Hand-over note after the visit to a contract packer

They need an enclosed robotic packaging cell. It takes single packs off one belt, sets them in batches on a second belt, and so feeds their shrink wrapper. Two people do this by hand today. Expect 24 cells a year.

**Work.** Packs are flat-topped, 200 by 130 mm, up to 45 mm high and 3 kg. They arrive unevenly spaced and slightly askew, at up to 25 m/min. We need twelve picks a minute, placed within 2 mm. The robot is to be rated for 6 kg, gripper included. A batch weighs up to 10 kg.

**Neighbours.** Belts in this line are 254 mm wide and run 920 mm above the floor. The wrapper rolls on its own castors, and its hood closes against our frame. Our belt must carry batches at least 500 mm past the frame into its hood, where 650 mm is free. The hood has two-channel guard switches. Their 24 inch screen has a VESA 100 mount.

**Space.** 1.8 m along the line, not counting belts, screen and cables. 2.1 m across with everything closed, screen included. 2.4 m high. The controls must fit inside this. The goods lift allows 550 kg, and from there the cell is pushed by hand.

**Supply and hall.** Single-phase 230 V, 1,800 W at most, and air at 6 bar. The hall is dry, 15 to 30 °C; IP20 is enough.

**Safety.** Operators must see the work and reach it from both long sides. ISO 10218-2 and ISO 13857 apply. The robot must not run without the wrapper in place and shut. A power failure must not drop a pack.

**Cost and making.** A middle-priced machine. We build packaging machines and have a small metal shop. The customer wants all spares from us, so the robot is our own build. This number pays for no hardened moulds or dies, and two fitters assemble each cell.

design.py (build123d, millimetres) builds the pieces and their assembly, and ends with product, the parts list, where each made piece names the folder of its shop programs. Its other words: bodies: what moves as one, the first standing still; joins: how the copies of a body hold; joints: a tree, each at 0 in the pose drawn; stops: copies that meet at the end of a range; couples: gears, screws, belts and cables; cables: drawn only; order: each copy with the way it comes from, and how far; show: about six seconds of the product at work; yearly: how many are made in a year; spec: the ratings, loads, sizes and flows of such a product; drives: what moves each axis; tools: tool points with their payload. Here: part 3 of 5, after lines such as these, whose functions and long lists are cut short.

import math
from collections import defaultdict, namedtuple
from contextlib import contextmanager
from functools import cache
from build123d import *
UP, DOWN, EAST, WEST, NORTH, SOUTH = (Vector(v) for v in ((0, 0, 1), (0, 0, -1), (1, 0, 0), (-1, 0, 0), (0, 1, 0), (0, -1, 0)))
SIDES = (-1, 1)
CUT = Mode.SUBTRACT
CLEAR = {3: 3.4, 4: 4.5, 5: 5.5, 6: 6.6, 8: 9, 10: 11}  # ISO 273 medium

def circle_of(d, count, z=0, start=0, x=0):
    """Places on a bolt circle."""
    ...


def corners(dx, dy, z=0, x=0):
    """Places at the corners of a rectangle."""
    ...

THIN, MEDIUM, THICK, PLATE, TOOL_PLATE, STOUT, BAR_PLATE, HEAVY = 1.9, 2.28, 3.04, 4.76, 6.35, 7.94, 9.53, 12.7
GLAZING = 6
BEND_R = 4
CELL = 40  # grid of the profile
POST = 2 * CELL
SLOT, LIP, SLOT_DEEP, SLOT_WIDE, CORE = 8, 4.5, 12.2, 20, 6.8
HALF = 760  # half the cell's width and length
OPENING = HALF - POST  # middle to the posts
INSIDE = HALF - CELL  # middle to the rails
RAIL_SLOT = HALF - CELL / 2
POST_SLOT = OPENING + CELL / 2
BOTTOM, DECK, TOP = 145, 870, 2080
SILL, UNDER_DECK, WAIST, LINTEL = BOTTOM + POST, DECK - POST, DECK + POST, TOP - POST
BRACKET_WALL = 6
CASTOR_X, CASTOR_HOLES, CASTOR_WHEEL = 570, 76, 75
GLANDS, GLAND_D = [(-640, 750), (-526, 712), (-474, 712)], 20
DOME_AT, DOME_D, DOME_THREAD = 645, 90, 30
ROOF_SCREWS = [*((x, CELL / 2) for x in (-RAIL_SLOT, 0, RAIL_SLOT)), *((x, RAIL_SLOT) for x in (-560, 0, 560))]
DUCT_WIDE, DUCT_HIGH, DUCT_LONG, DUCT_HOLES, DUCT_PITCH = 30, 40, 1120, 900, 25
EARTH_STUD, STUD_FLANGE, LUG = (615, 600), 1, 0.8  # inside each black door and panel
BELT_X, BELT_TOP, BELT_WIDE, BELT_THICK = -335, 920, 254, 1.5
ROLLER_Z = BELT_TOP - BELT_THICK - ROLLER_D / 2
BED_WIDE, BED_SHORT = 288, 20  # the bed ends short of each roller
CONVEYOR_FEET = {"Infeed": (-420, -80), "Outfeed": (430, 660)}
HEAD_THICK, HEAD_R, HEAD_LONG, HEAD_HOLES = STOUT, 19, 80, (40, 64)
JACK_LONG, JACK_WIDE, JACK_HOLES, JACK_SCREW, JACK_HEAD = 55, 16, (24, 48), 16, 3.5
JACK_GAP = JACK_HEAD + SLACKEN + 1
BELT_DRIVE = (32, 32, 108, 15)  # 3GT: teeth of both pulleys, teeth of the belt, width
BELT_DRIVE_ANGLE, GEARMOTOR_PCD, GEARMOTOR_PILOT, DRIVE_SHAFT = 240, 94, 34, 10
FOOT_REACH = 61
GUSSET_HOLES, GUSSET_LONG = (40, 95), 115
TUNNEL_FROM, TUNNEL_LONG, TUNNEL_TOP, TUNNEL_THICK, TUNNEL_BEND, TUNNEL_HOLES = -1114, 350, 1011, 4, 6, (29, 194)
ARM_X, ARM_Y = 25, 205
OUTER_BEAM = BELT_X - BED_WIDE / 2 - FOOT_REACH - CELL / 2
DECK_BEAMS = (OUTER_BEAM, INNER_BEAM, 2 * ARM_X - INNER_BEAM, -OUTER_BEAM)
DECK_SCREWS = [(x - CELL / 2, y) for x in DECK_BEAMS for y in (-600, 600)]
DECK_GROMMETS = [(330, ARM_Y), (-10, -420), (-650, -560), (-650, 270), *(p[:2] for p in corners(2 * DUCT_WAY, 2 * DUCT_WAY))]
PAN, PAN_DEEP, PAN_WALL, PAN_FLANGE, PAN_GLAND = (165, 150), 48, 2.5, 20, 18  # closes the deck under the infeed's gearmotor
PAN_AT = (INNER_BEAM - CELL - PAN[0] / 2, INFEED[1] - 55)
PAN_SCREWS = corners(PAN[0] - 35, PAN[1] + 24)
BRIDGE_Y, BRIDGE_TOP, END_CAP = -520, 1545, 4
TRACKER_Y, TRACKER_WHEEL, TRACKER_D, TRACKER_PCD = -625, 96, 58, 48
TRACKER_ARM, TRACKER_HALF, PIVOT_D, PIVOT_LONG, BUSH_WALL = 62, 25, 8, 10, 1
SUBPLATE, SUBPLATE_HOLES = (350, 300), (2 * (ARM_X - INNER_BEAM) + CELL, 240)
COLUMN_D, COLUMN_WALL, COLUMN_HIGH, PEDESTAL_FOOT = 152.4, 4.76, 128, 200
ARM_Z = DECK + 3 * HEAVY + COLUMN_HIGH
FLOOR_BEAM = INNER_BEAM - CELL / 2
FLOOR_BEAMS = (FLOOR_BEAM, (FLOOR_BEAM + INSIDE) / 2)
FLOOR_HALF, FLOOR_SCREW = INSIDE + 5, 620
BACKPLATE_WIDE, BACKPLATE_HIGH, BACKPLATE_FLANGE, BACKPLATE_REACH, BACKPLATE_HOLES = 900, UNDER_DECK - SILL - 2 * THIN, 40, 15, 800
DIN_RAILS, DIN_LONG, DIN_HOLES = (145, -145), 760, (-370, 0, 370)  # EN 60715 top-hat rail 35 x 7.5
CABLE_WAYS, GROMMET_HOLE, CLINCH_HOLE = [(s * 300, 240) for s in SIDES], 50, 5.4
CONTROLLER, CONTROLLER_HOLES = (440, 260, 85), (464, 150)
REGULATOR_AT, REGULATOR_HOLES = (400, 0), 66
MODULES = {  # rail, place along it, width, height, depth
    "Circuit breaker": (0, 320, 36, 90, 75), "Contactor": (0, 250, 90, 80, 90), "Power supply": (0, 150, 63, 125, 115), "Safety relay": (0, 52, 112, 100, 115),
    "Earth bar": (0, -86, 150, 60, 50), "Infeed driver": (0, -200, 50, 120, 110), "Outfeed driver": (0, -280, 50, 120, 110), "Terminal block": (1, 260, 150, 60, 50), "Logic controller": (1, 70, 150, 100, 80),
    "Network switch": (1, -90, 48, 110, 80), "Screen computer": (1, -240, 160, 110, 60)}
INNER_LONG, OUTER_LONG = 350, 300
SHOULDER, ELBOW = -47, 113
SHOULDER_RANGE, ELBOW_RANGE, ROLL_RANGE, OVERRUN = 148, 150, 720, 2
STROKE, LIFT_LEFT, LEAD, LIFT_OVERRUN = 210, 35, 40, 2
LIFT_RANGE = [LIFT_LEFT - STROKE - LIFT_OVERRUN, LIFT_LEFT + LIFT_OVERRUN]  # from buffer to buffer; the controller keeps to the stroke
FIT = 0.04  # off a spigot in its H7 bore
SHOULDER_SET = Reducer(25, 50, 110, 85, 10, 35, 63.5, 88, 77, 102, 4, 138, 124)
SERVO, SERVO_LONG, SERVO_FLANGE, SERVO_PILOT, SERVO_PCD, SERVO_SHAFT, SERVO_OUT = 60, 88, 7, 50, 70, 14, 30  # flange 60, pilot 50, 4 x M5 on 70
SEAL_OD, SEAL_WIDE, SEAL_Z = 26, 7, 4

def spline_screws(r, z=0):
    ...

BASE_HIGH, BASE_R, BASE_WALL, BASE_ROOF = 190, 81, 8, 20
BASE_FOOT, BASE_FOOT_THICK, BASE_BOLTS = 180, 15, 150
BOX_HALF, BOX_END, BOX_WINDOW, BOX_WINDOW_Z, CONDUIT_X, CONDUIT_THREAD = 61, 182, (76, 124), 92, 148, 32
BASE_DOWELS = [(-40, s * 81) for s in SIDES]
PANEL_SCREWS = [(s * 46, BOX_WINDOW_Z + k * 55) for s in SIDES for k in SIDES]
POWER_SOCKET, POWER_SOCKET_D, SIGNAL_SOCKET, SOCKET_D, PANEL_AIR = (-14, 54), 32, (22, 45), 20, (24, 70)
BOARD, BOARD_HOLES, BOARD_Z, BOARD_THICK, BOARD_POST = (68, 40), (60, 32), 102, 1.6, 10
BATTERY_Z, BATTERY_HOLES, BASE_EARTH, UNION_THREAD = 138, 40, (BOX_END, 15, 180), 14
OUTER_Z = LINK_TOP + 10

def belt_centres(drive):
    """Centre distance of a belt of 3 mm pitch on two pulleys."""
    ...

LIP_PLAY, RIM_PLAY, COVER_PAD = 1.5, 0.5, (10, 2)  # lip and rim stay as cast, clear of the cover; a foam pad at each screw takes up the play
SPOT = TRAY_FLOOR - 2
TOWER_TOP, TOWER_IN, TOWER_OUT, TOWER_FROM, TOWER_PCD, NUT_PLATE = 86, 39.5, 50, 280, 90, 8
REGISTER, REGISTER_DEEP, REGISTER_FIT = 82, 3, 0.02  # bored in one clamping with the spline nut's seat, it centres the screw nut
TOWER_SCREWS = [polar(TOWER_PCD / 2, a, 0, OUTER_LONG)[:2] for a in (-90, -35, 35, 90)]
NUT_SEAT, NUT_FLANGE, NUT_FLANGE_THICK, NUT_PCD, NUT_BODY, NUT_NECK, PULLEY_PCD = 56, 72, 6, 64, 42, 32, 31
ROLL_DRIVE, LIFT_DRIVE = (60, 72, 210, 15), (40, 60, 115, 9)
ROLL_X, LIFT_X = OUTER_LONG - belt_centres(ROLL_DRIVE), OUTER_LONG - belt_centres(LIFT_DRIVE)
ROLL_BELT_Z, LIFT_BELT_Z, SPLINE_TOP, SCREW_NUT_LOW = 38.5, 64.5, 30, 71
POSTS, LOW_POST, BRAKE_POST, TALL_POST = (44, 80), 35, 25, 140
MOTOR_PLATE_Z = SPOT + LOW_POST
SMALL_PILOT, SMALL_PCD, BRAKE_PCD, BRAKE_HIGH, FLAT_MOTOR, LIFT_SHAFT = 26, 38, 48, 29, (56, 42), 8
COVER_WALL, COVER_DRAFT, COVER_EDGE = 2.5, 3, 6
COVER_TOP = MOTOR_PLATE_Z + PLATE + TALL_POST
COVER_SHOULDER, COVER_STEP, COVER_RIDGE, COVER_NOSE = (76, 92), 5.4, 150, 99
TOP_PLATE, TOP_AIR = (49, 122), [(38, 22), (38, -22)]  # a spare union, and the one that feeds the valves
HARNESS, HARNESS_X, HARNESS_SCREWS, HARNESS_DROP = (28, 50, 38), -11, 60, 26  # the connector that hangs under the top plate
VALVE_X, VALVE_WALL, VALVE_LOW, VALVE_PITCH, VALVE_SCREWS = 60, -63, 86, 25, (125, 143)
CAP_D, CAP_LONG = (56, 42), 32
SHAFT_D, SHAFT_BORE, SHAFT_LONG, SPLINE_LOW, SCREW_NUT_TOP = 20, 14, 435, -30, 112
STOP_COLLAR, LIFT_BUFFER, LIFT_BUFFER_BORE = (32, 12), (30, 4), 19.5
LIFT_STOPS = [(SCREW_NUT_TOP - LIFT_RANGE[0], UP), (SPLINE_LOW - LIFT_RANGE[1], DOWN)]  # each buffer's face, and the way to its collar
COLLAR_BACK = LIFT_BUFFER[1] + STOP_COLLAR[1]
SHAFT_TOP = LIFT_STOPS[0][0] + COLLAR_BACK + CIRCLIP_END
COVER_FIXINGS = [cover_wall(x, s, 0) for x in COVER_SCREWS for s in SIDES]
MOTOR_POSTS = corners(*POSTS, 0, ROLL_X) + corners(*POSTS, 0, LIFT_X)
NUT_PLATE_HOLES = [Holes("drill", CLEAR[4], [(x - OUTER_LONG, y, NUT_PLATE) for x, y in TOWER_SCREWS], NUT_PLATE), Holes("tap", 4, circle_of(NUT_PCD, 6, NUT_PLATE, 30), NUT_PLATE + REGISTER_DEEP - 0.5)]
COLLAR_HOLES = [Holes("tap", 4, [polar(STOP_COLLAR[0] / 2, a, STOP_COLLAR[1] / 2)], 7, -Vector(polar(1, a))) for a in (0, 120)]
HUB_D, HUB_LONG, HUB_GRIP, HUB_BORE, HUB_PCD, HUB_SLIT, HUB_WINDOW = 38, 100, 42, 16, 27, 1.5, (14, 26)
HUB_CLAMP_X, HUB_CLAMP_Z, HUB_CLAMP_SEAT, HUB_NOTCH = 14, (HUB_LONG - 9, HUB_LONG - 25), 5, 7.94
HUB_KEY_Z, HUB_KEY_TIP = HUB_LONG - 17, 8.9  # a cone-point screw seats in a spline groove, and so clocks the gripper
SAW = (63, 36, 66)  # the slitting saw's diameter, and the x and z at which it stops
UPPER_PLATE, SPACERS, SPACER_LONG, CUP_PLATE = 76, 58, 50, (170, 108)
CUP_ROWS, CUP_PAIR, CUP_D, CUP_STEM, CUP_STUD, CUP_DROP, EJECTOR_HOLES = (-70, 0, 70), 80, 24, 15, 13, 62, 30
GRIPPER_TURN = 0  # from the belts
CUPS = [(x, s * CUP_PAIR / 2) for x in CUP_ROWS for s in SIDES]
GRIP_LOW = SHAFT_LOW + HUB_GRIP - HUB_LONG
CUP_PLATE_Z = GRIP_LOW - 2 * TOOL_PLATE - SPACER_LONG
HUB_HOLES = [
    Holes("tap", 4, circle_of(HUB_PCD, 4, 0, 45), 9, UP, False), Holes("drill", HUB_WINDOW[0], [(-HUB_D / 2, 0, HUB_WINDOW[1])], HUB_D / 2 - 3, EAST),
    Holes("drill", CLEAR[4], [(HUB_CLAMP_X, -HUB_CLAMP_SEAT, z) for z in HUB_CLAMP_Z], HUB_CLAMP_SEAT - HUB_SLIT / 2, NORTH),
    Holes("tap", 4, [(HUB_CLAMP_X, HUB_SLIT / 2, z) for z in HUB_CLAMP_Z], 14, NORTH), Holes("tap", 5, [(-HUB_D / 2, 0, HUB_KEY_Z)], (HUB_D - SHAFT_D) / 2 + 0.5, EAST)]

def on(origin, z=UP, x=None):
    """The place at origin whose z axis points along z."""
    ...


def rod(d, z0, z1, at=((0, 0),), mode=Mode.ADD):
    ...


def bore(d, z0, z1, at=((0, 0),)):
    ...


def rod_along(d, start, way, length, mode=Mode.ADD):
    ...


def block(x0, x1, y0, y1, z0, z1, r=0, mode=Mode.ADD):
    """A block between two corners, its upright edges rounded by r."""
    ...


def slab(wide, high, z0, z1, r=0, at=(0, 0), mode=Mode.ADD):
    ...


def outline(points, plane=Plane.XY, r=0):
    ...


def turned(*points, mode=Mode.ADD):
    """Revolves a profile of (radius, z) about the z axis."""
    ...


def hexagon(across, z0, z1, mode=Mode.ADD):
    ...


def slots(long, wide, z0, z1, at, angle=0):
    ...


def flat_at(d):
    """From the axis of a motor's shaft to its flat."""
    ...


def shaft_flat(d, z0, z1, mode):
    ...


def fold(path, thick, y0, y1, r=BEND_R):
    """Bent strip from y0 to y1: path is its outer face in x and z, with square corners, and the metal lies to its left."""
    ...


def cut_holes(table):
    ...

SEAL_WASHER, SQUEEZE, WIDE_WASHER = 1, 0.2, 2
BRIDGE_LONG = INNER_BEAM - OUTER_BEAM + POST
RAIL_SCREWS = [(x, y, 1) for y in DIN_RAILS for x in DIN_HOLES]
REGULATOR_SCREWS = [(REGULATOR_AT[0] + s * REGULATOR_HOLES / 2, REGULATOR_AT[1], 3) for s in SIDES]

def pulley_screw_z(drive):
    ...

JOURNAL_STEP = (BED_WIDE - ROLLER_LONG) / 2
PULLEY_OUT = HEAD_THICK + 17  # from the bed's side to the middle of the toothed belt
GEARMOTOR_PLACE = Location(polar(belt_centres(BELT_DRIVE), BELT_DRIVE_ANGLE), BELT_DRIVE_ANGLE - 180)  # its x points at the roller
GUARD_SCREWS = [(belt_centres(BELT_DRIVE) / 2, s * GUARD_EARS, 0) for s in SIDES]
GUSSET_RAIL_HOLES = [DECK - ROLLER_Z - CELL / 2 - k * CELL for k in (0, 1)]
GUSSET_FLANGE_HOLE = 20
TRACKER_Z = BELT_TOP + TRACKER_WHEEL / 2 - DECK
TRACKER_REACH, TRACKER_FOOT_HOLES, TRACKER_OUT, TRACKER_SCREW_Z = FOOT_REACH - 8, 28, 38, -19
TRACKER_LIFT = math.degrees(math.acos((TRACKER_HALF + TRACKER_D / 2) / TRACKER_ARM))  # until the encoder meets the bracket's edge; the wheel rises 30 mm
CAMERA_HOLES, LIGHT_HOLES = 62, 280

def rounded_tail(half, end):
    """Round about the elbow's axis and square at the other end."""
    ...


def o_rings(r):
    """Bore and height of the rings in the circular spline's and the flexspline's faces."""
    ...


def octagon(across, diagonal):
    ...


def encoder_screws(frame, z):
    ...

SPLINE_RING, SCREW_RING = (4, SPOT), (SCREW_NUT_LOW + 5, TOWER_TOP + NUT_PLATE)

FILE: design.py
def make_screw_nut():
    with BuildPart() as nut:
        rod(NUT_BODY, SCREW_NUT_LOW, SCREW_RING[1] + NUT_FLANGE_THICK)
        rod(NUT_NECK, SCREW_RING[1], SCREW_NUT_TOP)
        rod(NUT_BODY + 6, SCREW_RING[0] + 3.05, SCREW_RING[1] + 2.95)
        bore(SHAFT_D + 0.1, SCREW_NUT_LOW, SCREW_NUT_TOP)
        bore(3, SCREW_NUT_LOW, SCREW_NUT_LOW + 8, circle_of(PULLEY_PCD, 6))
    return nut.part


NUT_PLATE_SPIGOT = [((REGISTER - REGISTER_FIT) / 2 - 0.5, 0.5 - REGISTER_DEEP), ((REGISTER - REGISTER_FIT) / 2, 1 - REGISTER_DEEP), ((REGISTER - REGISTER_FIT) / 2, 0)]


def make_nut_plate():
    with BuildPart() as plate:
        turned((NUT_SEAT / 2, NUT_PLATE_SPIGOT[0][1]), *NUT_PLATE_SPIGOT, (TOWER_OUT - 0.5, 0), (TOWER_OUT - 0.5, NUT_PLATE), (NUT_SEAT / 2, NUT_PLATE))
        chamfer(plate.edges().filter_by(GeomType.CIRCLE).group_by(Axis.Z)[-1], 0.5)
        cut_holes(NUT_PLATE_HOLES)
    return plate.part


CAP_OUTSIDE = [(CAP_D[1] / 2 - 2, -CAP_LONG), (CAP_D[1] / 2, 2 - CAP_LONG), (CAP_D[0] / 2 + 1, -2), (CAP_D[0] / 2 + 1, 0), (NUT_SEAT / 2 - FIT, 0), (NUT_SEAT / 2 - FIT, 3), (NUT_SEAT / 2 - 0.4, 3.6)]
CAP_BORE = NUT_NECK + 2


def make_nose_cap():
    with BuildPart() as cap:
        turned((CAP_BORE / 2, -CAP_LONG), *CAP_OUTSIDE, (CAP_BORE / 2, CAP_OUTSIDE[-1][1]))
    return cap.part


def make_stop_collar():
    with BuildPart() as collar:
        rod(STOP_COLLAR[0], 0, STOP_COLLAR[1])
        bore(SHAFT_D + FIT, 0, STOP_COLLAR[1])
        chamfer(collar.edges().filter_by(GeomType.CIRCLE), 0.5)
        cut_holes(COLLAR_HOLES)
    return collar.part


def make_tension_plate():
    with BuildPart() as plate:
        slab(POSTS[0] + 20, POSTS[1] + 16, 0, PLATE, 5)
        bore(SMALL_PILOT + 0.2, 0, PLATE)
        bore(CLEAR[4], 0, PLATE, circle_of(SMALL_PCD, 4, 0, 45))
        slots(CLEAR[5] + 4, CLEAR[5], 0, PLATE, corners(*POSTS))
    return plate.part


def make_brake_plate():
    with BuildPart() as plate:
        slab(POSTS[0] + 20, POSTS[1] + 16, 0, PLATE, 5)
        bore(16, 0, PLATE)
        bore(3, 0, PLATE, circle_of(BRAKE_PCD, 3, 0, 60))
        slots(CLEAR[5] + 4, CLEAR[5], 0, PLATE, corners(*POSTS))
    return plate.part


def make_lift_stator():
    d, long = FLAT_MOTOR
    with BuildPart() as case:
        rod(d, -long, 0)
        rod(SMALL_PILOT, 0, 3)
        bore(LIFT_SHAFT + 0.1, -long + 4, 3)
        bore(31, -30, -10)
        bore(4, -8, 0, circle_of(SMALL_PCD, 4, 0, 45))
        block(-d / 2 - 8, -d / 2 + 2, -10, 10, -28, -12)  # power and encoder sockets
    return case.part


def make_lift_rotor():
    with BuildPart() as rotor:
        rod(LIFT_SHAFT, -36, 50)
        rod(30, -29.95, -10.05)
        shaft_flat(LIFT_SHAFT, 8, 50, CUT)
    return rotor.part


def make_brake_body():
    with BuildPart() as body:
        rod(56, 5.15, BRAKE_HIGH)
        rod(5.5, 0, 6, circle_of(BRAKE_PCD, 3, 0, 60))
        bore(15, 0, BRAKE_HIGH)
        bore(3.2, 0, BRAKE_HIGH, circle_of(BRAKE_PCD, 3, 0, 60))
    return body.part


def make_brake_disc():
    with BuildPart() as rotor:
        rod(40, 0.05, 5.1)
        rod(14, 0.05, 12)
        bore(LIFT_SHAFT, 0, 12)
        shaft_flat(LIFT_SHAFT, 0.05, 12, Mode.ADD)
    return rotor.part


ROLL_FRAME, ROLL_LONG, ROLL_BRAKE, ROLL_SHAFT = 42, 98, 14, 10


def make_roll_case():
    with BuildPart() as case:
        slab(ROLL_FRAME, ROLL_FRAME, -42, 0, 5)  # planetary head
        extrude(outline(octagon(ROLL_FRAME - 2, ROLL_FRAME + 4), Plane.XY.offset(-ROLL_LONG)), ROLL_LONG - 42)
        rod(SMALL_PILOT, 0, 3)
        block(ROLL_FRAME / 2 - 1, ROLL_FRAME / 2 + 7, -8, 8, 10 - ROLL_LONG, 28 - ROLL_LONG)  # power socket
        bore(ROLL_SHAFT + 0.1, -10, 3)
        bore(24.1, -30, -10)
        bore(4, -8, 0, circle_of(SMALL_PCD, 4, 0, 45))
    return case.part


def make_roll_brake():
    """On the motor's rear. With only the screw nut held the shaft would spin down through it: 0.42 N m under the rated load, against 12 x 0.32 from this brake."""
    with BuildPart() as brake:
        rod(ROLL_FRAME - 3, -ROLL_BRAKE, 0)
        block(ROLL_FRAME / 2 - 4, ROLL_FRAME / 2 + 4, -4, 4, 3 - ROLL_BRAKE, -3)  # its socket
        bore(3, -ROLL_BRAKE, 8 - ROLL_BRAKE, encoder_screws(ROLL_FRAME, 0))
    return brake.part


def make_roll_output():
    with BuildPart() as shaft:
        rod(ROLL_SHAFT, -11, 33)
        rod(24, -29.95, -10.05)
        shaft_flat(ROLL_SHAFT, 7, 33, CUT)
    return shaft.part


HARNESS_FIXINGS = [(HARNESS_X, s * HARNESS_SCREWS / 2, 0) for s in SIDES]


def make_top_plate():
    with BuildPart() as plate:
        extrude(rounded_tail(*TOP_PLATE), THICK)
        bore(CONDUIT_THREAD + 0.4, 0, THICK)
        bore(CLEAR[5], 0, THICK, corners(*POSTS, 0, ROLL_X))
        bore(UNION_THREAD + 0.4, 0, THICK, TOP_AIR)
        bore(12.4, 0, THICK, [(TOP_AIR[0][0], 0)])
        bore(CLEAR[4], 0, THICK, HARNESS_FIXINGS)
    return plate.part


def make_head_connector():
    """The socket hangs from z = 0 on two legs, with the conduit's cables in its back; the leads of the head's motors, encoders and brakes end in its plug."""
    wide, long, high = HARNESS
    with BuildPart() as connector:
        rod(8, -HARNESS_DROP, 0, HARNESS_FIXINGS)
        slab(wide, HARNESS_SCREWS + 10, -HARNESS_DROP - 3, -HARNESS_DROP, 6, (HARNESS_X, 0))
        slab(wide - 2, long - 2, -HARNESS_DROP - 16, -HARNESS_DROP, 2, (HARNESS_X, 0))
        slab(wide, long, -HARNESS_DROP - high, -HARNESS_DROP - 16, 3, (HARNESS_X, 0))  # plug
        slab(4, 12, -HARNESS_DROP - 28, -HARNESS_DROP - 8, 0, (HARNESS_X - wide / 2, 0))  # latch
        bore(4, -10, 0, HARNESS_FIXINGS)
    return connector.part


def make_valve_bracket():
    """Upside down: its top lies on z = 0 and its wall, which hangs beside the cover, on x = 0; y runs along the link."""
    drop, top = COVER_TOP + 2 * THICK - COVER_SHOULDER[1] - 4, COVER_TOP + 2 * THICK
    reach = THICK - VALVE_WALL - POSTS[1] / 2
    with BuildPart() as bracket:
        fold([(0, drop), (0, 0), (reach + 8, 0)], THICK, VALVE_X - 25, ROLL_X + POSTS[0] / 2 + 9)
        bore(CLEAR[5], 0, THICK, [(reach, ROLL_X + s * POSTS[0] / 2) for s in SIDES])
        for z in VALVE_SCREWS:
            rod_along(CLEAR[4], (0, VALVE_X, top - z), EAST, THICK, CUT)
    return bracket.part


def make_valve_manifold():
    """Three stations; y = 0 bears on the bracket, the outlets point along x."""
    with BuildPart() as manifold:
        block(-25, 25, -3 * VALVE_PITCH, 0, 0, 64, 2)
        for k in range(3):
            y = -(k + 0.5) * VALVE_PITCH
            rod_along(12, (25, y, 10), EAST, 14)
            rod_along(4, (27, y, 10), EAST, 12, CUT)
            if k:
                block(22, 25, y + 11.5, y + 13.5, 0, 64, mode=CUT)
        rod_along(13, (-25, -1.5 * VALVE_PITCH, 20), WEST, 14)  # inlet
        rod_along(6, (-27, -1.5 * VALVE_PITCH, 20), WEST, 12, CUT)
        for z in VALVE_SCREWS:
            rod_along(4, (0, 0, z - VALVE_LOW), SOUTH, 10, CUT)
    return manifold.part


def make_valve_coils():
    with BuildPart() as coils:
        block(-20, 20, 1 - 3 * VALVE_PITCH, -1, 64, 68)
        for k in range(3):
            slab(40, VALVE_PITCH - 4, 68, 102, 3, (0, -(k + 0.5) * VALVE_PITCH))
    return coils.part


# ======== Arm: connector panel ========

def make_connector_panel():
    """Its outer face lies on z = 0; x is the height on the base, and the flange closes the box from below."""
    with BuildPart() as panel:
        fold([(-THIN - BEND_R, BOX_END + THIN - BASE_FOOT / 2 - 2), (-THIN - BEND_R, 0), (BASE_HIGH - 22, 0)], THIN, -52, 52)
        bore(CLEAR[4], 0, THIN, [(z, y) for y, z in PANEL_SCREWS])
        bore(POWER_SOCKET_D + 0.4, 0, THIN, [POWER_SOCKET[::-1]])
        bore(SOCKET_D + 0.4, 0, THIN, [SIGNAL_SOCKET[::-1]])
        bore(UNION_THREAD + 0.4, 0, THIN, [PANEL_AIR[::-1]])
        bore(CLEAR[3], 0, THIN, corners(*BOARD_HOLES[::-1], 0, BOARD_Z) + [(BATTERY_Z, s * BATTERY_HOLES / 2) for s in SIDES])
    return panel.part


def make_socket(d):
    """Keyed circular socket with its plug."""
    r = d / 2
    with BuildPart() as socket:
        turned((0, -14), (r, -14), (r, 0), (r + 3, 0), (r + 3, 3), (r + 1, 3), (r + 1, 8), (r + 4, 8), (r + 4, 24), (r + 1, 26), (r - 2, 48), (0, 48))
    return socket.part


def make_junction_board():
    with BuildPart() as board:
        slab(*BOARD, 0, BOARD_THICK, 2)
        bore(3.2, 0, BOARD_THICK, corners(*BOARD_HOLES))
    return board.part


def make_battery_box():
    with BuildPart() as box:
        slab(60, 28, 0, 32, 3)
        slab(54, 22, 31, 32, 2, mode=CUT)
        bore(3, 0, 6, [(s * BATTERY_HOLES / 2, 0) for s in SIDES])
    return box.part


# ======== Gripper ========

def make_gripper_hub():
    with BuildPart() as hub:
        rod(HUB_D, 0, HUB_LONG)
        bore(SHAFT_D + FIT, HUB_LONG - HUB_GRIP, HUB_LONG)
        bore(HUB_BORE, 0, HUB_LONG)
        chamfer(hub.edges().filter_by(GeomType.CIRCLE).group_by(Axis.Z)[-1], 0.5)
        block(0, HUB_D, -HUB_SLIT / 2, HUB_SLIT / 2, SAW[2], HUB_LONG, mode=CUT)
        rod_along(SAW[0], (SAW[1], -HUB_SLIT / 2, SAW[2]), NORTH, HUB_SLIT, CUT)
        with BuildSketch(Plane.XZ.offset(HUB_CLAMP_SEAT)):
            with Locations(*[(HUB_CLAMP_X + 10, z) for z in HUB_CLAMP_Z]):
                SlotCenterToCenter(20, HUB_NOTCH)
        extrude(amount=HUB_D, mode=CUT)
        cut_holes(HUB_HOLES)
    return hub.part


def make_hub_plate():
    with BuildPart() as plate:
        slab(UPPER_PLATE, UPPER_PLATE, 0, TOOL_PLATE, 6)
        bore(HUB_BORE, 0, TOOL_PLATE)
        bore(CLEAR[4], 0, TOOL_PLATE, circle_of(HUB_PCD, 4, 0, 45))
        bore(CLEAR[5], 0, TOOL_PLATE, corners(SPACERS, SPACERS))
    return plate.part


def make_cup_plate():
    with BuildPart() as plate:
        slab(*CUP_PLATE, 0, TOOL_PLATE, 8)
        bore(10, 0, TOOL_PLATE, CUPS)
        bore(CLEAR[5], 0, TOOL_PLATE, corners(SPACERS, SPACERS))
        bore(CLEAR[4], 0, TOOL_PLATE, [(x, s * EJECTOR_HOLES / 2) for x in CUP_ROWS for s in SIDES])
        for s in SIDES:
            slab(44, 34, 0, TOOL_PLATE, 6, (s * 35, 0), CUT)
    return plate.part


def make_cup_stem():
    with BuildPart() as stem:
        hexagon(17, -CUP_STEM, 0)
        turned((0, 0), (5, 0), (5, CUP_STUD), (4, CUP_STUD), (4, CUP_STUD + 9), (0, CUP_STUD + 9))
        bore(4, -CUP_STEM, CUP_STUD + 9)
    return stem.part


def make_suction_cup():
    r, step = CUP_D / 2, 5
    folds = [(r - k % 2, -CUP_STEM - 2 - k * step) for k in range(9)]
    with BuildPart() as cup:
        turned((2, -CUP_STEM), (r - 2, -CUP_STEM), *folds, (r + 0.5, -CUP_DROP), (r - 0.5, -CUP_DROP), *[(x - 1.5, z) for x, z in folds[:0:-1]], (2, -CUP_STEM - 4))
    return cup.part


def make_ejector():
    """Air goes in at the middle port; the two outer ports draw on a pair of cups."""
    with BuildPart() as ejector:
        slab(14, 50, 0, 18, 3)
        rod(9, 18, 26, [(0, y) for y in (-17, 0, 17)])
        bore(4, 14, 26, [(0, y) for y in (-17, 0, 17)])
        bore(4, 0, 8, [(0, s * EJECTOR_HOLES / 2) for s in SIDES])
    return ejector.part

# ======== Where each copy stands, and the order of assembly ========
# "way" is the side that a piece comes from, in the frame that is open.

PLACES, BODIES, JOINS, ORDER, BARS, LUGS = defaultdict(list), defaultdict(list), [], [], [], []
Bar = namedtuple("Bar", "place wide high long nuts")
Scope = namedtuple("Scope", "place body steps")
SCOPES = [Scope(Location(), "frame", ORDER)]
HERE, FLIP = Location(), Rot(180, 0, 0)


def xyz(v):
    return [round(c, 4) + 0.0 for c in v]


def point(p, place=None):
    return xyz(((place or SCOPES[-1].place) * Pos(Vector(p))).position)


def direction(v, place=None):
    return xyz(Vector(point(Vector(v) * 1000, place)) / 1000 - Vector(point((0, 0, 0), place)) / 1000)


@contextmanager
def within(place=HERE, body=None, steps=None):
    last = SCOPES[-1]
    SCOPES.append(Scope(last.place * place, body or last.body, last.steps if steps is None else steps))
    yield
    SCOPES.pop()


def step(names, way=UP, travel=60, **words):
    """A list of moves in place of way is a path."""
    move = {"path": [direction(v) for v in way]} if isinstance(way, list) else {} if "in_place" in words else {"from": direction(way), "travel": travel}
    SCOPES[-1].steps.append({"put": names, **move, **words})
    return names


@contextmanager
def aside(name, way=UP, travel=60, place=HERE, body=None):
    """What is put inside is built on the bench, and goes in as one."""
    steps = []
    with within(place, body):
        with within(steps=steps):
            yield
        name = f"{name} {len(GROUPS[name]) + 1}"
        GROUPS[name.rsplit(" ", 1)[0]].append(name)
        SCOPES[-1].steps.append({"group": name, "steps": steps})
        step(["@" + name], way, travel)


GROUPS = defaultdict(list)


def copy(piece, place=HERE, body=None):
    PLACES[piece].append(SCOPES[-1].place * place)
    name = f"{piece}-{len(PLACES[piece])}"
    BODIES[body or SCOPES[-1].body].append(name)
    return name


def put(piece, *places, way=UP, travel=60, **words):
    return step([copy(piece, place) for place in places or [HERE]], way, travel, **words)


def join(names, other, how):
    JOINS.extend([name, other, how] for name in names)


def screws(kind, d, length, points, way=UP, clear=4):
    """Their heads bear on points, and look along way."""
    return put(f"{kind} screw M{d}x{length}", *[on(p, way) for p in points], way=way, travel=length + clear)


def bar(piece, place, wide, high, long):
    """A slotted profile, and the step in which its slot nuts are slid in from the end."""
    with within(place):
        name, nuts = put(piece)[0], []
        step(nuts, UP, long + 15)
        BARS.append(Bar(SCOPES[-1].place, wide, high, long, nuts))
    return name


def slot_screws(d, grip, points, way=UP, kind="Button"):
    """Screws into slot nuts; points lie on the profiles' faces."""
    for p in points:
        seat = point(Vector(p) - way * LIP)
        owner = next(b for b in BARS for x, y, z in [point(seat, b.place.inverse())] if abs(x) < b.wide / 2 and abs(y) < b.high / 2 and 0 < z < b.long)
        with within(SCOPES[-1].place.inverse(), "frame"):
            place = on(seat, direction(way, SCOPES[-2].place), direction(UP, owner.place))
            owner.nuts.append(copy(f"Slot nut M{d}", place))
    screws(kind, d, min(22, 2 * int((grip + SLOT_DEEP - 0.7) / 2)), [Vector(p) + way * grip for p in points], way, 45)


def profile_bar(piece, start, along, long, x, cells=1, way=UP, travel=200):
    with aside(piece, way, travel):
        return bar(piece, on(start, along, x), cells * CELL, POST, long)


def corner_bracket(corner, first, second):
    """In the corner between two faces with these normals."""
    with within(on(corner, first, second)):
        put("Corner bracket", way=(UP + EAST).normalized(), travel=62)
        slot_screws(8, BRACKET_WALL, [(CELL / 2, s * CELL / 2, 0) for s in SIDES])
        slot_screws(8, BRACKET_WALL, [(0, s * CELL / 2, CELL / 2) for s in SIDES], EAST)


def gland(size, at, thick):
    """Through a wall that lies from z = 0 to -thick."""
    put(f"Gland M{size}", *[Pos(*p[:2], 0) for p in at])
    put(f"Gland nut M{size}", *[Pos(*p[:2], -thick) * FLIP for p in at], way=DOWN, travel=20)


def socket(piece, size, at, thick):
    put(piece, Pos(*at))
    put(f"Gland nut M{size}", Pos(*at, -thick) * FLIP, way=DOWN, travel=20)


def air_unions(at, thick):
    put("Air union", *[Pos(*p) for p in at])
    put("Union nut", *[Pos(*p, -thick) * FLIP for p in at], way=DOWN, travel=25)


def earth_lug():
    LUGS.append((SCOPES[-1].body, SCOPES[-1].place))
    put("Earth lug", travel=20)


def earth_stud(sheet, x):
    """Stud-welded to the inside of a door or panel before that is powder coated."""
    with within(on((x, EARTH_STUD[1], -THICK), DOWN, SOUTH)):
        join(put("Earth stud"), sheet, "weld")
        with within(Pos(0, 0, STUD_FLANGE)):
            earth_lug()
            put("Lock nut", Pos(0, 0, LUG))


# ---- Frame
CORNERS = [(i, j) for j in SIDES for i in SIDES]


def fit_post(i, j):
    with aside("Post", UP, 100, Pos(i * INSIDE, j * INSIDE, BOTTOM)):
        bar("Post", on((0, 0, 0), UP, NORTH * j), POST, POST, TOP - BOTTOM)
        put("Foot plate", Pos(0, 0, -HEAVY), way=DOWN)
        screws("Countersunk", 8, 30, corners(CELL, CELL, -HEAVY), DOWN)
        put("Foot lock nut", Pos(0, 0, -HEAVY) * FLIP, way=DOWN)
        put("Levelling foot", Pos(0, 0, -BOTTOM), way=DOWN, travel=80)


def fit_rails(piece, z, outward, along):
    """A pair of rails between the posts, with their brackets."""
    for s in SIDES:
        out = outward * s
        profile_bar(piece, out * RAIL_SLOT - along * OPENING + UP * (z + CELL), along, 2 * OPENING, out, way=out, travel=60)
        for e in SIDES:
            corner_bracket(out * INSIDE + along * e * OPENING + UP * (z + CELL), -out, along * -e)


def fit_frame():
    for i, j in CORNERS:
        fit_post(i, j)
    fit_rails("Plain rail", BOTTOM, EAST, NORTH)
    fit_rails("Plain rail", BOTTOM, NORTH, EAST)
    for x in FLOOR_BEAMS:
        profile_bar("Cross beam", (x, -INSIDE, BOTTOM + CELL), NORTH, 2 * INSIDE, EAST)
        for j in SIDES:
            corner_bracket((x + CELL / 2, j * INSIDE, BOTTOM + CELL), EAST, SOUTH * j)
    for i, j in CORNERS:
        with within(Pos(i * CASTOR_X, j * RAIL_SLOT, BOTTOM) * Rot(0, 0, 90 + 90 * j)):
            step([copy("Castor fork"), copy("Castor wheel")], [DOWN * 10, SOUTH * 120])
            slot_screws(8, 4, [(s * CASTOR_HOLES / 2, 0, 0) for s in SIDES], DOWN)
    put("Floor sheet", Pos(0, 0, SILL), travel=TOP)
    slot_screws(6, THIN, [(x, s * FLOOR_SCREW, SILL) for x in FLOOR_BEAMS for s in SIDES])
    with within(on((-POST_SLOT, -OPENING, EARTH_STUD[1] - POST), NORTH, DOWN)):
        earth_lug()
        slot_screws(6, LUG, [(0, 0, 0)])
    fit_backplate()
    with aside("Deck sheet", UP, TOP, Pos(0, 0, UNDER_DECK - THIN)):
        deck = put("Deck sheet")[0]
        put("Grommet", *[Pos(*p) for p in DECK_GROMMETS], travel=10)
        with within(Pos(*PAN_AT)):
            join(put("Clinch nut", *[Pos(x, y, THIN) for x, y, _ in PAN_SCREWS]), deck, "press")
            with aside("Motor pan", DOWN):
                put("Motor pan")
                with within(on((-PAN[0] / 2 - PAN_WALL, 0, -PAN_GLAND), WEST, NORTH)):
                    gland(GLAND_D, [(0, 0)], PAN_WALL)
            screws("Button", 4, 8, [(x, y, -3) for x, y, _ in PAN_SCREWS], DOWN)
    fit_rails("Waist rail", UNDER_DECK, NORTH, EAST)
    for x, smooth in zip(DECK_BEAMS, (WEST, EAST, WEST, EAST)):
        profile_bar("Deck beam", (x, -INSIDE, UNDER_DECK + CELL), NORTH, 2 * INSIDE, smooth, 2)
        for j in SIDES:
            corner_bracket(Vector(x, j * INSIDE, UNDER_DECK + CELL) - smooth * CELL, -smooth, SOUTH * j)
    slot_screws(6, THIN, [(x, y, UNDER_DECK) for x, y in DECK_SCREWS], DOWN)
    slot_screws(6, 2 * THIN, [(FLOOR_BEAM, s * BACKPLATE_HOLES / 2, UNDER_DECK) for s in SIDES], DOWN)


def fit_top():
    fit_rails("Waist rail", DECK, EAST, NORTH)
    fit_rails("Plain rail", LINTEL, EAST, NORTH)
    profile_bar("Cross beam", (-INSIDE, 0, TOP - CELL / 2), EAST, 2 * INSIDE, UP)
    for i in SIDES:
        corner_bracket((i * INSIDE, 0, TOP - CELL), DOWN, WEST * i)
    fit_rails("Plain rail", LINTEL, NORTH, EAST)
    for i, j in CORNERS:
        with within(on((i * OPENING, j * POST_SLOT, (DECK + LINTEL) / 2), WEST * i, UP)):
            put("Duct")
            slot_screws(6, 2, [(s * DUCT_HOLES / 2, 0, 0) for s in SIDES])
            put("Duct lid")
    for j in SIDES:
        with within(Pos(0, 0, TOP) * Rot(0, 0, 90 - 90 * j)):
            with aside("Roof"):
                put("Roof panel")
                for s in SIDES:
                    with within(Pos(s * DOME_AT, DOME_AT, GLAZING)):
                        step([copy("Dome base"), copy("Dome lens")])
                        put("Dome nut", Pos(0, 0, -GLAZING) * FLIP, way=DOWN)
            slot_screws(6, GLAZING, ROOF_SCREWS)


# ---- Control cabinet
PANEL_FRONT = on((FLOOR_BEAM - BACKPLATE_REACH, 0, (SILL + UNDER_DECK) / 2), WEST, SOUTH)
PANEL_BACK = PANEL_FRONT * Pos(0, 0, -THIN) * Rot(0, 180, 0)


def fit_backplate():
    with aside("Backplate", WEST, 1000):
        plate = put("Backplate", on(PANEL_FRONT.position, EAST, UP))[0]
        for side, points in ((PANEL_FRONT, RAIL_SCREWS + REGULATOR_SCREWS), (PANEL_BACK, corners(*CONTROLLER_HOLES))):
            with within(side):
                join(put("Clinch nut", *[Pos(x, y, -THIN) * FLIP for x, y, _ in points], way=DOWN), plate, "press")
        with within(PANEL_FRONT):
            put("Grommet", *[Pos(*p, -THIN) for p in CABLE_WAYS], travel=10)
            for k, y in enumerate(DIN_RAILS):
                rail = put("Top-hat rail", Pos(0, y))[0]
                screws("Button", 4, 8, [p for p in RAIL_SCREWS if p[1] == y])
                join(step([copy(name, Pos(m[1], y)) for name, m in MODULES.items() if m[0] == k]), rail, "snap")
            put("Filter regulator", Pos(*REGULATOR_AT))
            screws("Button", 4, 8, REGULATOR_SCREWS)
        with within(PANEL_BACK):
            put("Arm controller")
            screws("Button", 4, 8, corners(*CONTROLLER_HOLES, 2))
    slot_screws(6, 2 * THIN, [(FLOOR_BEAM, s * BACKPLATE_HOLES / 2, SILL) for s in SIDES])


# ---- Conveyors
LINE = Pos(BELT_X, 0, ROLLER_Z)
JOINTS, COUPLES, STOPS = [], [], []


def joint(name, on_body, at=(0, 0, 0), axis=UP, moves=None, kind="hinge", **words):
    JOINTS.append({"name": name, "type": kind, "on": on_body, "moves": moves or name, "at": point(at), "axis": direction(axis), **words})


def motor_pulley(piece, drive, shaft, body):
    with within(body=body):
        name = put(piece, way=DOWN if drive is BELT_DRIVE else UP, travel=45)[0]
        screws("Set", 4, 5, [(flat_at(shaft) + 5, 0, pulley_screw_z(drive))], EAST)
    return name


def head_place(s, y, e):
    return on((s * BED_WIDE / 2, y, 0), EAST * s, NORTH * e)


def fit_jack():
    with within(Pos(-HEAD_LONG - JACK_GAP, 0, 0)):
        with aside("Jack"):
            put("Jack block")
            screws("Hexagon", 5, JACK_SCREW, [(JACK_GAP - JACK_HEAD, 0, BAR_PLATE / 2)], EAST)
        slot_screws(6, BAR_PLATE, [(-x, 0, 0) for x in JACK_HOLES])


def fit_roller(line, y, e):
    """The roller at one end; e = 1 is the driven one."""
    body, journals = line.lower() + ("" if e > 0 else " idler"), {}
    with aside("Roller", NORTH * e, 60, body=body):
        roller = put("Roller", head_place(1, y, e) * Pos(0, 0, -BED_WIDE / 2))[0]
        for s in SIDES:
            driven = e > 0 and s > 0
            with within(head_place(s, y, e) * Pos(0, 0, -JOURNAL_STEP) * Rot(0, 0, BELT_DRIVE_ANGLE - 180)):
                journals[s] = put("Drive journal" if driven else "Idler journal")[0]
        join(journals.values(), roller, "press")
    joint(body, "frame", (0, y, 0), WEST)
    for s in SIDES:
        with within(head_place(s, y, e)):
            with aside("Head"):
                plate = put("Float plate" if s < 0 else "Drive plate" if e > 0 else "Head plate")[0]
                outer, inner = step([copy("Bearing outer ring"), copy("Bearing inner ring", body=body)], DOWN)
                join([inner], journals[s], "press")
                if s > 0:
                    join([outer], plate, "press")
            guided = line == "Infeed" and e < 0
            if guided:
                put("Side guide", Pos(0, 0, HEAD_THICK + THICK * (s < 0)) * Rot(0, 180 * (s < 0), 0) * Rot(0, 0, 180 * (s > 0)))
            slot_screws(6, HEAD_THICK + THICK * guided, [(-x, 0, 0) for x in HEAD_HOLES])
            if abs(y) < HALF:  # the end inside the cell tensions and tracks the belt
                fit_jack()
    return roller


def fit_belt_drive(line, y):
    name, span = line.lower(), belt_centres(BELT_DRIVE)
    with within(head_place(1, y, 1) * GEARMOTOR_PLACE):
        motor = step([copy("Gearmotor case"), copy("Gearmotor shaft", body=name + " motor")], DOWN, 40)
        joint(name + " motor", "frame", axis=DOWN)
        screws("Cap", 6, 18, circle_of(GEARMOTOR_PCD, 4, HEAD_THICK, 45))
        with within(Pos(0, 0, PULLEY_OUT) * FLIP):
            small = motor_pulley("Conveyor pulley", BELT_DRIVE, DRIVE_SHAFT, name + " motor")
            with within(Pos(span, 0, 0)):
                large = motor_pulley("Conveyor pulley", BELT_DRIVE, DRIVE_SHAFT, name)
            belt = put("Conveyor drive belt", in_place="wound")[0]  # endless: it goes on with its pulleys, not after them
        put("Belt guard", Pos(0, 0, HEAD_THICK))
        screws("Button", 4, 10, [(x, v, HEAD_THICK + 3) for x, v, _ in GUARD_SCREWS])
    COUPLES.append({"follows": name + " motor", "drive": name, "between": [small, large], "belt": belt})
    return motor


def fit_conveyor(line, ends, eye, e):
    """e is the end of the cell that it passes through."""
    with within(LINE):
        with aside(line, UP, 200):
            bar(f"{line} bed", on((0, ends[0] + BED_SHORT, 0), NORTH, WEST), BED_WIDE, CELL, ends[1] - ends[0] - 2 * BED_SHORT)
            rollers = [fit_roller(line, y, k) for y, k in zip(ends, SIDES)]
            belt = put(f"{line} belt", Pos(0, sum(ends) / 2, 0), in_place="wound")[0]  # laid round the bed and spliced there
            COUPLES.append({"follows": line.lower() + " idler", "drive": line.lower(), "between": rollers, "belt": belt})
            motor = fit_belt_drive(line, ends[1])
            for s in SIDES:
                put("Conveyor foot", *[on((s * BED_WIDE / 2, y, DECK - ROLLER_Z), UP, EAST * s) for y in CONVEYOR_FEET[line]], way=EAST * s)
                slot_screws(6, THICK, [(s * BED_WIDE / 2, y, 0) for y in CONVEYOR_FEET[line]], EAST * s)
            with within(on((-BED_WIDE / 2, eye, 0), WEST, SOUTH)):
                put("Photo eye")
                slot_screws(6, 3, [(0, 0, 0)])
        slot_screws(6, THICK, [(s * (BED_WIDE / 2 + FOOT_REACH), y, DECK - ROLLER_Z) for s in SIDES for y in CONVEYOR_FEET[line]])
        for s in SIDES:
            with within(head_place(s, e * HALF, e)):
                put("Left gusset" if s == e else "Right gusset")
                slot_screws(6, MEDIUM, [(x, 0, 0) for x in GUSSET_HOLES])
                slot_screws(6, MEDIUM, [(0, s * e * y, GUSSET_FLANGE_HOLE) for y in GUSSET_RAIL_HOLES], EAST)
    return motor


TRACKER = on((OUTER_BEAM + CELL / 2 + TRACKER_REACH, TRACKER_Y - TRACKER_ARM, DECK), UP, WEST)
TRACKER_PIVOT = on((0, 0, TRACKER_Z), WEST, UP)
TRACKER_FACE = TRACKER_PIVOT * Pos(0, -TRACKER_ARM, BUSH_WALL) * FLIP


def fit_tracker():
    with aside("Tracker", UP, 150, TRACKER):
        bracket = put("Tracker bracket")[0]
        with aside("Tracker arm", WEST, 20, TRACKER_FACE, "tracker arm"):
            arm = put("Tracker arm", Pos(0, 0, -STOUT))[0]
            join(put("Tracker bush", Pos(0, -TRACKER_ARM, 0)), arm, "press")
            encoder = step([copy("Tracker body"), copy("Tracker shaft", body="tracker")], UP, 70)[0]
            screws("Button", 4, 16, circle_of(TRACKER_PCD, 3, -STOUT), DOWN)
            joint("tracker arm", "frame", (0, -TRACKER_ARM, 0), DOWN, range=[0, round(TRACKER_LIFT, 1)], holds_by="load")
            joint("tracker", "tracker arm")
            with within(body="tracker"):
                wheel = put("Tracker wheel", way=DOWN)[0]
                screws("Set", 4, 5, [(flat_at(10) + 5, 0, TRACKER_SCREW_Z)], EAST)
        with within(TRACKER_PIVOT):
            put("Shoulder screw", travel=30)
            put("Pivot nut", Pos(0, 0, -THICK) * FLIP, way=DOWN, travel=15)
    STOPS.extend([{"joint": "tracker arm", "at": 0, "between": [wheel, "Infeed belt-1"]}, {"joint": "tracker arm", "at": round(TRACKER_LIFT, 1), "between": [encoder, bracket]}])
    with within(TRACKER):
        slot_screws(6, THICK, [(TRACKER_REACH, s * TRACKER_FOOT_HOLES / 2, 0) for s in SIDES])


def fit_infeed_gear():
    """Tunnel guard, tracking encoder and the bridge with its camera."""
    with within(LINE):
        put("Tunnel guard", on((0, TUNNEL_FROM, TUNNEL_TOP - ROLLER_Z), DOWN, WEST), travel=150)
        for s in SIDES:
            slot_screws(6, TUNNEL_THICK, [(s * BED_WIDE / 2, TUNNEL_FROM + y, 0) for y in TUNNEL_HOLES], EAST * s)
    fit_tracker()
    under = BRIDGE_TOP - CELL
    for x in DECK_BEAMS[:2]:
        profile_bar("Bridge leg", (x, BRIDGE_Y, DECK), UP, under - DECK, NORTH)
        for s in SIDES:
            corner_bracket((x, BRIDGE_Y + s * CELL / 2, DECK), UP, NORTH * s)
    start = Vector(OUTER_BEAM - CELL, BRIDGE_Y + CELL / 2, under + CELL / 2)
    beam = profile_bar("Bridge beam", start, EAST, BRIDGE_LONG, UP)
    for end, way in ((start, WEST), (start + EAST * BRIDGE_LONG, EAST)):
        join(put("End cap", on(end, way, UP), way=way, travel=15), beam, "press")
    for x in DECK_BEAMS[:2]:
        corner_bracket((x, BRIDGE_Y + CELL / 2, under), DOWN, NORTH)
    for piece, y, holes in (("Light bar", BRIDGE_Y, LIGHT_HOLES), ("Camera", BRIDGE_Y + CELL, CAMERA_HOLES)):
        with within(Pos(BELT_X, y, under) * FLIP):
            put(piece)
            slot_screws(6, 6, [(s * holes / 2, 0, 0) for s in SIDES])


# ---- Arm
BASE = Pos(ARM_X, ARM_Y, ARM_Z)
INNER = BASE * Pos(0, 0, BASE_HIGH) * Rot(0, 0, 180 + SHOULDER)
OUTER = INNER * Pos(INNER_LONG, 0, OUTER_Z) * Rot(0, 0, ELBOW)
SHAFT = OUTER * Pos(OUTER_LONG, 0, 0)
TOOL = Pos(SHAFT.position) * Rot(0, 0, GRIPPER_TURN)
REAR_PANEL = on((BOX_END + THIN, 0, 0), WEST, UP)


def fit_pedestal():
    with within(Pos(ARM_X, ARM_Y, DECK)):
        put("Subplate")
        slot_screws(8, HEAVY, corners(*SUBPLATE_HOLES), kind="Cap")
        with aside("Pedestal", UP, 100, Pos(0, 0, HEAVY)):
            foot = put("Pedestal foot")[0]
            column = put("Pedestal column", Pos(0, 0, HEAVY))[0]
            top = put("Pedestal top", Pos(0, 0, HEAVY + COLUMN_HIGH))[0]
            join([foot, top], column, "weld")
            join(put("Dowel", *[Pos(x, y, 2 * HEAVY + COLUMN_HIGH - 12) for x, y in BASE_DOWELS]), top, "press")
        for p in corners(BASE_BOLTS, BASE_BOLTS, 2 * HEAVY):
            screws("Cap", 8, 22, [p])


def fit_buffers(name, stop, points, way):
    heads = screws("Cap", stop.screw, stop.long, points, way)
    for p, head in zip(points, heads):
        join(put(name, on(p, way), way=way, travel=15), head, "press")


def fit_encoder(piece, frame, long):
    with within(Pos(0, 0, -long) * FLIP):
        put(piece, travel=30)
        screws("Cap", 3, 10, encoder_screws(frame, 4))


def fit_joint_drive(name, r, output, turn):
    """Flange, reducer and motor; the reducer's output side, on the body output, stands turned by turn."""
    title, rotor, clocked = name.title(), name + " rotor", Rot(0, 0, turn)
    flange = put(f"{title} flange")[0]
    join(put("Lip seal", Pos(0, 0, SEAL_Z), way=DOWN), flange, "press")
    put(f"{title} spline O-ring", Pos(0, 0, o_rings(r)[0][1]))
    unit = step([copy(f"{title} circular spline"), copy(f"{title} bearing inner"), copy(f"{title} bearing outer", clocked, output),
                 copy(f"{title} flexspline", clocked, output), copy(f"{title} wave generator", body=rotor)])
    screws("Cap", r.screw, 35 if r is SHOULDER_SET else 30, spline_screws(r, 5), DOWN)
    motor = step([copy("Servo stator"), copy("Servo rotor", body=rotor)], DOWN)
    screws("Cap", 5, 16, circle_of(SERVO_PCD, 4, -SERVO_FLANGE, 45), DOWN)
    with within(body=rotor):
        screws("Cap", 5, 14, [(0, 0, SERVO_OUT + 3)])
    fit_encoder("Servo encoder", SERVO, SERVO_LONG)
    with within(body=output):
        put(f"{title} brim O-ring", Pos(0, 0, o_rings(r)[1][1]))
    COUPLES.append({"follows": rotor, "drive": name, "ratio": -r.ratio, "between": [unit[4], unit[3]], "unit": True})  # the flexspline turns against the motor
    return motor


def fit_connector_panel():
    with within(REAR_PANEL):
        with aside("Connector panel", DOWN, 100):
            put("Connector panel")
            with within(FLIP):
                power, signal, air = ((z, -y) for y, z in (POWER_SOCKET, SIGNAL_SOCKET, PANEL_AIR))
                socket("Power socket", POWER_SOCKET_D, power, THIN)
                socket("Socket", SOCKET_D, signal, THIN)
                air_unions([air], THIN)
            posts = corners(*BOARD_HOLES[::-1], 0, BOARD_Z)
            put("Board spacer", *[Pos(x, y, THIN) for x, y, _ in posts])
            screws("Button", 3, 6, posts, DOWN)
            put("Junction board", Pos(BOARD_Z, 0, THIN + BOARD_POST) * Rot(0, 0, 90))
            screws("Button", 3, 6, [(x, y, THIN + BOARD_POST + BOARD_THICK) for x, y, _ in posts])
            put("Battery box", Pos(BATTERY_Z, 0, THIN) * Rot(0, 0, 90))
            screws("Button", 3, 6, [(BATTERY_Z, s * BATTERY_HOLES / 2, 0) for s in SIDES], DOWN)
        screws("Button", 4, 8, [(z, y, 0) for y, z in PANEL_SCREWS], DOWN)


ROLL_BELT = Pos(ROLL_X, 0, ROLL_BELT_Z) * FLIP
LIFT_BELT = Pos(LIFT_X, 0, LIFT_BELT_Z)
PLATE_TOP = MOTOR_PLATE_Z + PLATE


def fit_nut(name, belt_place, drive, reach, ring_seat, length):
    """A nut in its bearing, with its pulley."""
    body = name.lower()
    with within(Pos(OUTER_LONG, 0, 0)):
        nut = step([copy(f"{name} bearing"), copy(name, body=body)], UP, 130)[1]
        screws("Cap", 4, length, circle_of(NUT_PCD, 6, ring_seat + NUT_FLANGE_THICK, 30))
    with within(belt_place * Pos(belt_centres(drive), 0, 0), body):
        pulley = put(f"{name} pulley", way=DOWN)[0]
        screws("Cap", 3, 12, circle_of(PULLEY_PCD, 6, reach - 6), DOWN)
    return nut, pulley


def fit_head():
    """What the cover hides: both nuts, their belts and motors, and the shaft."""
    _, roll_wheel = fit_nut("Spline nut", ROLL_BELT, ROLL_DRIVE, ROLL_BELT_Z - SPLINE_TOP, SPLINE_RING[1], 16)
    put("Low post", *[Pos(x, y, SPOT) for x, y, _ in MOTOR_POSTS])
    with aside("Roll drive", UP, 100, Pos(ROLL_X, 0, MOTOR_PLATE_Z)):
        put("Tension plate")
        with within(Pos(0, 0, PLATE) * FLIP):
            roll_motor = step([copy("Roll motor case"), copy("Roll motor output", body="roll motor"), copy("Roll brake", Pos(0, 0, -ROLL_LONG))], DOWN)[:2]
            screws("Button", 4, 12, circle_of(SMALL_PCD, 4, PLATE, 45))
            fit_encoder("Roll encoder", ROLL_FRAME, ROLL_LONG + ROLL_BRAKE)
        with within(Pos(0, 0, ROLL_BELT_Z - MOTOR_PLATE_Z) * FLIP):
            roll_pulley = motor_pulley("Roll pulley", ROLL_DRIVE, ROLL_SHAFT, "roll motor")
    put("Tall post", *[Pos(p) for p in corners(*POSTS, PLATE_TOP, ROLL_X)])
    roll_belt = put("Roll belt", ROLL_BELT, in_place="wound")[0]  # endless: laid in slack before the roll drive, which then tensions it
    with aside("Lift drive", UP, 100, Pos(LIFT_X, 0, MOTOR_PLATE_Z)):
        put("Tension plate")
        lift_motor = step([copy("Lift stator"), copy("Lift rotor", body="lift rotor")], DOWN)
        screws("Button", 4, 12, circle_of(SMALL_PCD, 4, PLATE, 45))
        with within(Pos(0, 0, LIFT_BELT_Z - MOTOR_PLATE_Z)):
            lift_pulley = motor_pulley("Lift pulley", LIFT_DRIVE, LIFT_SHAFT, "lift rotor")
    put("Brake post", *[Pos(p) for p in corners(*POSTS, PLATE_TOP, LIFT_X)])
    with aside("Screw nut", UP, 100):
        put("Nut plate", Pos(OUTER_LONG, 0, TOWER_TOP))
        screw_nut, lift_wheel = fit_nut("Screw nut", LIFT_BELT, LIFT_DRIVE, SCREW_NUT_LOW - LIFT_BELT_Z, SCREW_RING[1], 14)
    screws("Cap", 4, 16, [(x, y, TOWER_TOP + NUT_PLATE) for x, y in TOWER_SCREWS])
    lift_belt = put("Lift belt", LIFT_BELT, in_place="wound")[0]  # endless: laid in slack before the screw nut, and then tensioned
    with within(Pos(LIFT_X, 0, PLATE_TOP + BRAKE_POST)):
        put("Brake plate")
        screws("Cap", 5, 14, corners(*POSTS, PLATE))
        step([copy("Brake body", Pos(0, 0, PLATE)), copy("Brake disc", Pos(0, 0, PLATE), "lift rotor")])
        screws("Cap", 3, 35, circle_of(BRAKE_PCD, 3, PLATE + BRAKE_HIGH, 60))
    with within(Pos(OUTER_LONG, 0, 0)):
        with within(body="shaft"):
            shaft = put("Shaft", travel=SHAFT_LONG)[0]
        joint("roll", "outer link", (0, 0, SPOT), moves="spline nut", range=[-ROLL_RANGE, ROLL_RANGE])
        joint("lift", "spline nut", moves="shaft", kind="slide", range=LIFT_RANGE)
        joint("screw nut", "outer link", (0, 0, TOWER_TOP))
    joint("roll motor", "outer link", (ROLL_X, 0, PLATE_TOP))
    joint("lift rotor", "outer link", (LIFT_X, 0, MOTOR_PLATE_Z))
    COUPLES.extend([{"follows": "roll motor", "drive": "roll", "between": [roll_pulley, roll_wheel], "belt": roll_belt},
                    {"follows": "screw nut", "drive": "lift", "ratio": -360 / LEAD, "between": [screw_nut, shaft], "unit": True},
                    {"follows": "lift rotor", "drive": "screw nut", "between": [lift_pulley, lift_wheel], "belt": lift_belt}])
    return roll_motor, lift_motor


VALVES = Pos(VALVE_X, VALVE_WALL - THICK, VALVE_LOW)


def fit_cover():
    for p, normal in COVER_FIXINGS:
        join(put("Cover pad", on(p - normal * (COVER_WALL + LIP_PLAY), normal), way=normal, travel=10), "Outer link-1", "glue")  # by its adhesive back
    put("Cover", travel=SHAFT_TOP)
    for p, normal in COVER_FIXINGS:
        put("Sealing washer", on(p, normal), way=normal, travel=10)
        screws("Button", 4, 10, [p + normal * (SEAL_WASHER - SQUEEZE)], normal)
    with within(Pos(0, 0, COVER_TOP + THICK)):
        with aside("Top plate", UP, 90):  # the head's leads come up through the window, and are plugged in before the plate goes down
            put("Top plate", Pos(0, 0, -THICK))
            gland(CONDUIT_THREAD, [(0, 0)], THICK)
            gland(12, [(TOP_AIR[0][0], 0)], THICK)
            air_unions(TOP_AIR, THICK)
            put("Head connector", Pos(0, 0, -THICK), way=DOWN)
            screws("Button", 4, 10, HARNESS_FIXINGS)
        screws("Button", 5, 12, corners(*POSTS, 0, ROLL_X)[2:])
    with aside("Valves"):
        put("Valve bracket", on((0, VALVE_WALL - THICK, COVER_TOP + 2 * THICK), DOWN, NORTH))
        step([copy("Valve manifold", VALVES), copy("Valve coils", VALVES)], SOUTH)
        screws("Button", 4, 10, [(VALVE_X, VALVE_WALL, z) for z in VALVE_SCREWS], NORTH)
    screws("Button", 5, 12, corners(*POSTS, COVER_TOP + 2 * THICK, ROLL_X)[:2])
    with within(Pos(OUTER_LONG, 0, 0)):
        join(put("Nose cap", way=DOWN, travel=140), "Outer link-1", "glue")  # retaining compound
        for (z, way), nut, end in zip(LIFT_STOPS, ("Screw nut-1", "Spline nut-1"), LIFT_RANGE):
            with within(on((0, 0, z), way, EAST), "shaft"):
                buffer = put("Lift buffer", travel=70)
                join(buffer, put("Stop collar", Pos(0, 0, LIFT_BUFFER[1]), travel=70)[0], "glue")
                put("Circlip", Pos(0, 0, COLLAR_BACK), travel=70)
                for h in COLLAR_HOLES:
                    screws("Set", 4, 6, [Vector(p) + UP * LIFT_BUFFER[1] for p in h.points], -h.way)
            STOPS.append({"joint": "lift", "at": end, "between": [*buffer, nut]})


def fit_gripper():
    with within(TOOL, "shaft"):
        with aside("Gripper", DOWN, HUB_GRIP + 3):
            with within(Pos(0, 0, GRIP_LOW)):
                join(put("Gripper hub"), "Shaft-1", "clamp")
                put("Hub plate", Pos(0, 0, -TOOL_PLATE), way=DOWN)
                screws("Cap", 4, 14, circle_of(HUB_PCD, 4, -TOOL_PLATE, 45), DOWN)
                put("Gripper spacer", *[Pos(p) for p in corners(SPACERS, SPACERS, -TOOL_PLATE - SPACER_LONG)], way=DOWN)
                screws("Cap", 5, 16, corners(SPACERS, SPACERS))
            with within(Pos(0, 0, CUP_PLATE_Z)):
                with aside("Cups", DOWN):
                    put("Cup plate")
                    put("Ejector", *[Pos(x, 0, TOOL_PLATE) for x in CUP_ROWS])
                    screws("Button", 4, 12, [(x, s * EJECTOR_HOLES / 2, 0) for x in CUP_ROWS for s in SIDES], DOWN)
                    for p in CUPS:
                        step([copy("Cup stem", Pos(*p)), copy("Suction cup", Pos(*p))], DOWN)
                    put("Cup nut", *[Pos(*p, TOOL_PLATE) for p in CUPS], travel=20)
                screws("Cap", 5, 16, corners(SPACERS, SPACERS), DOWN)
        screws("Cone", 5, 10, [(-HUB_KEY_TIP - 10, 0, GRIP_LOW + HUB_KEY_Z)], WEST)
        screws("Cap", 4, 14, [(HUB_CLAMP_X, -HUB_CLAMP_SEAT, GRIP_LOW + z) for z in HUB_CLAMP_Z], SOUTH)
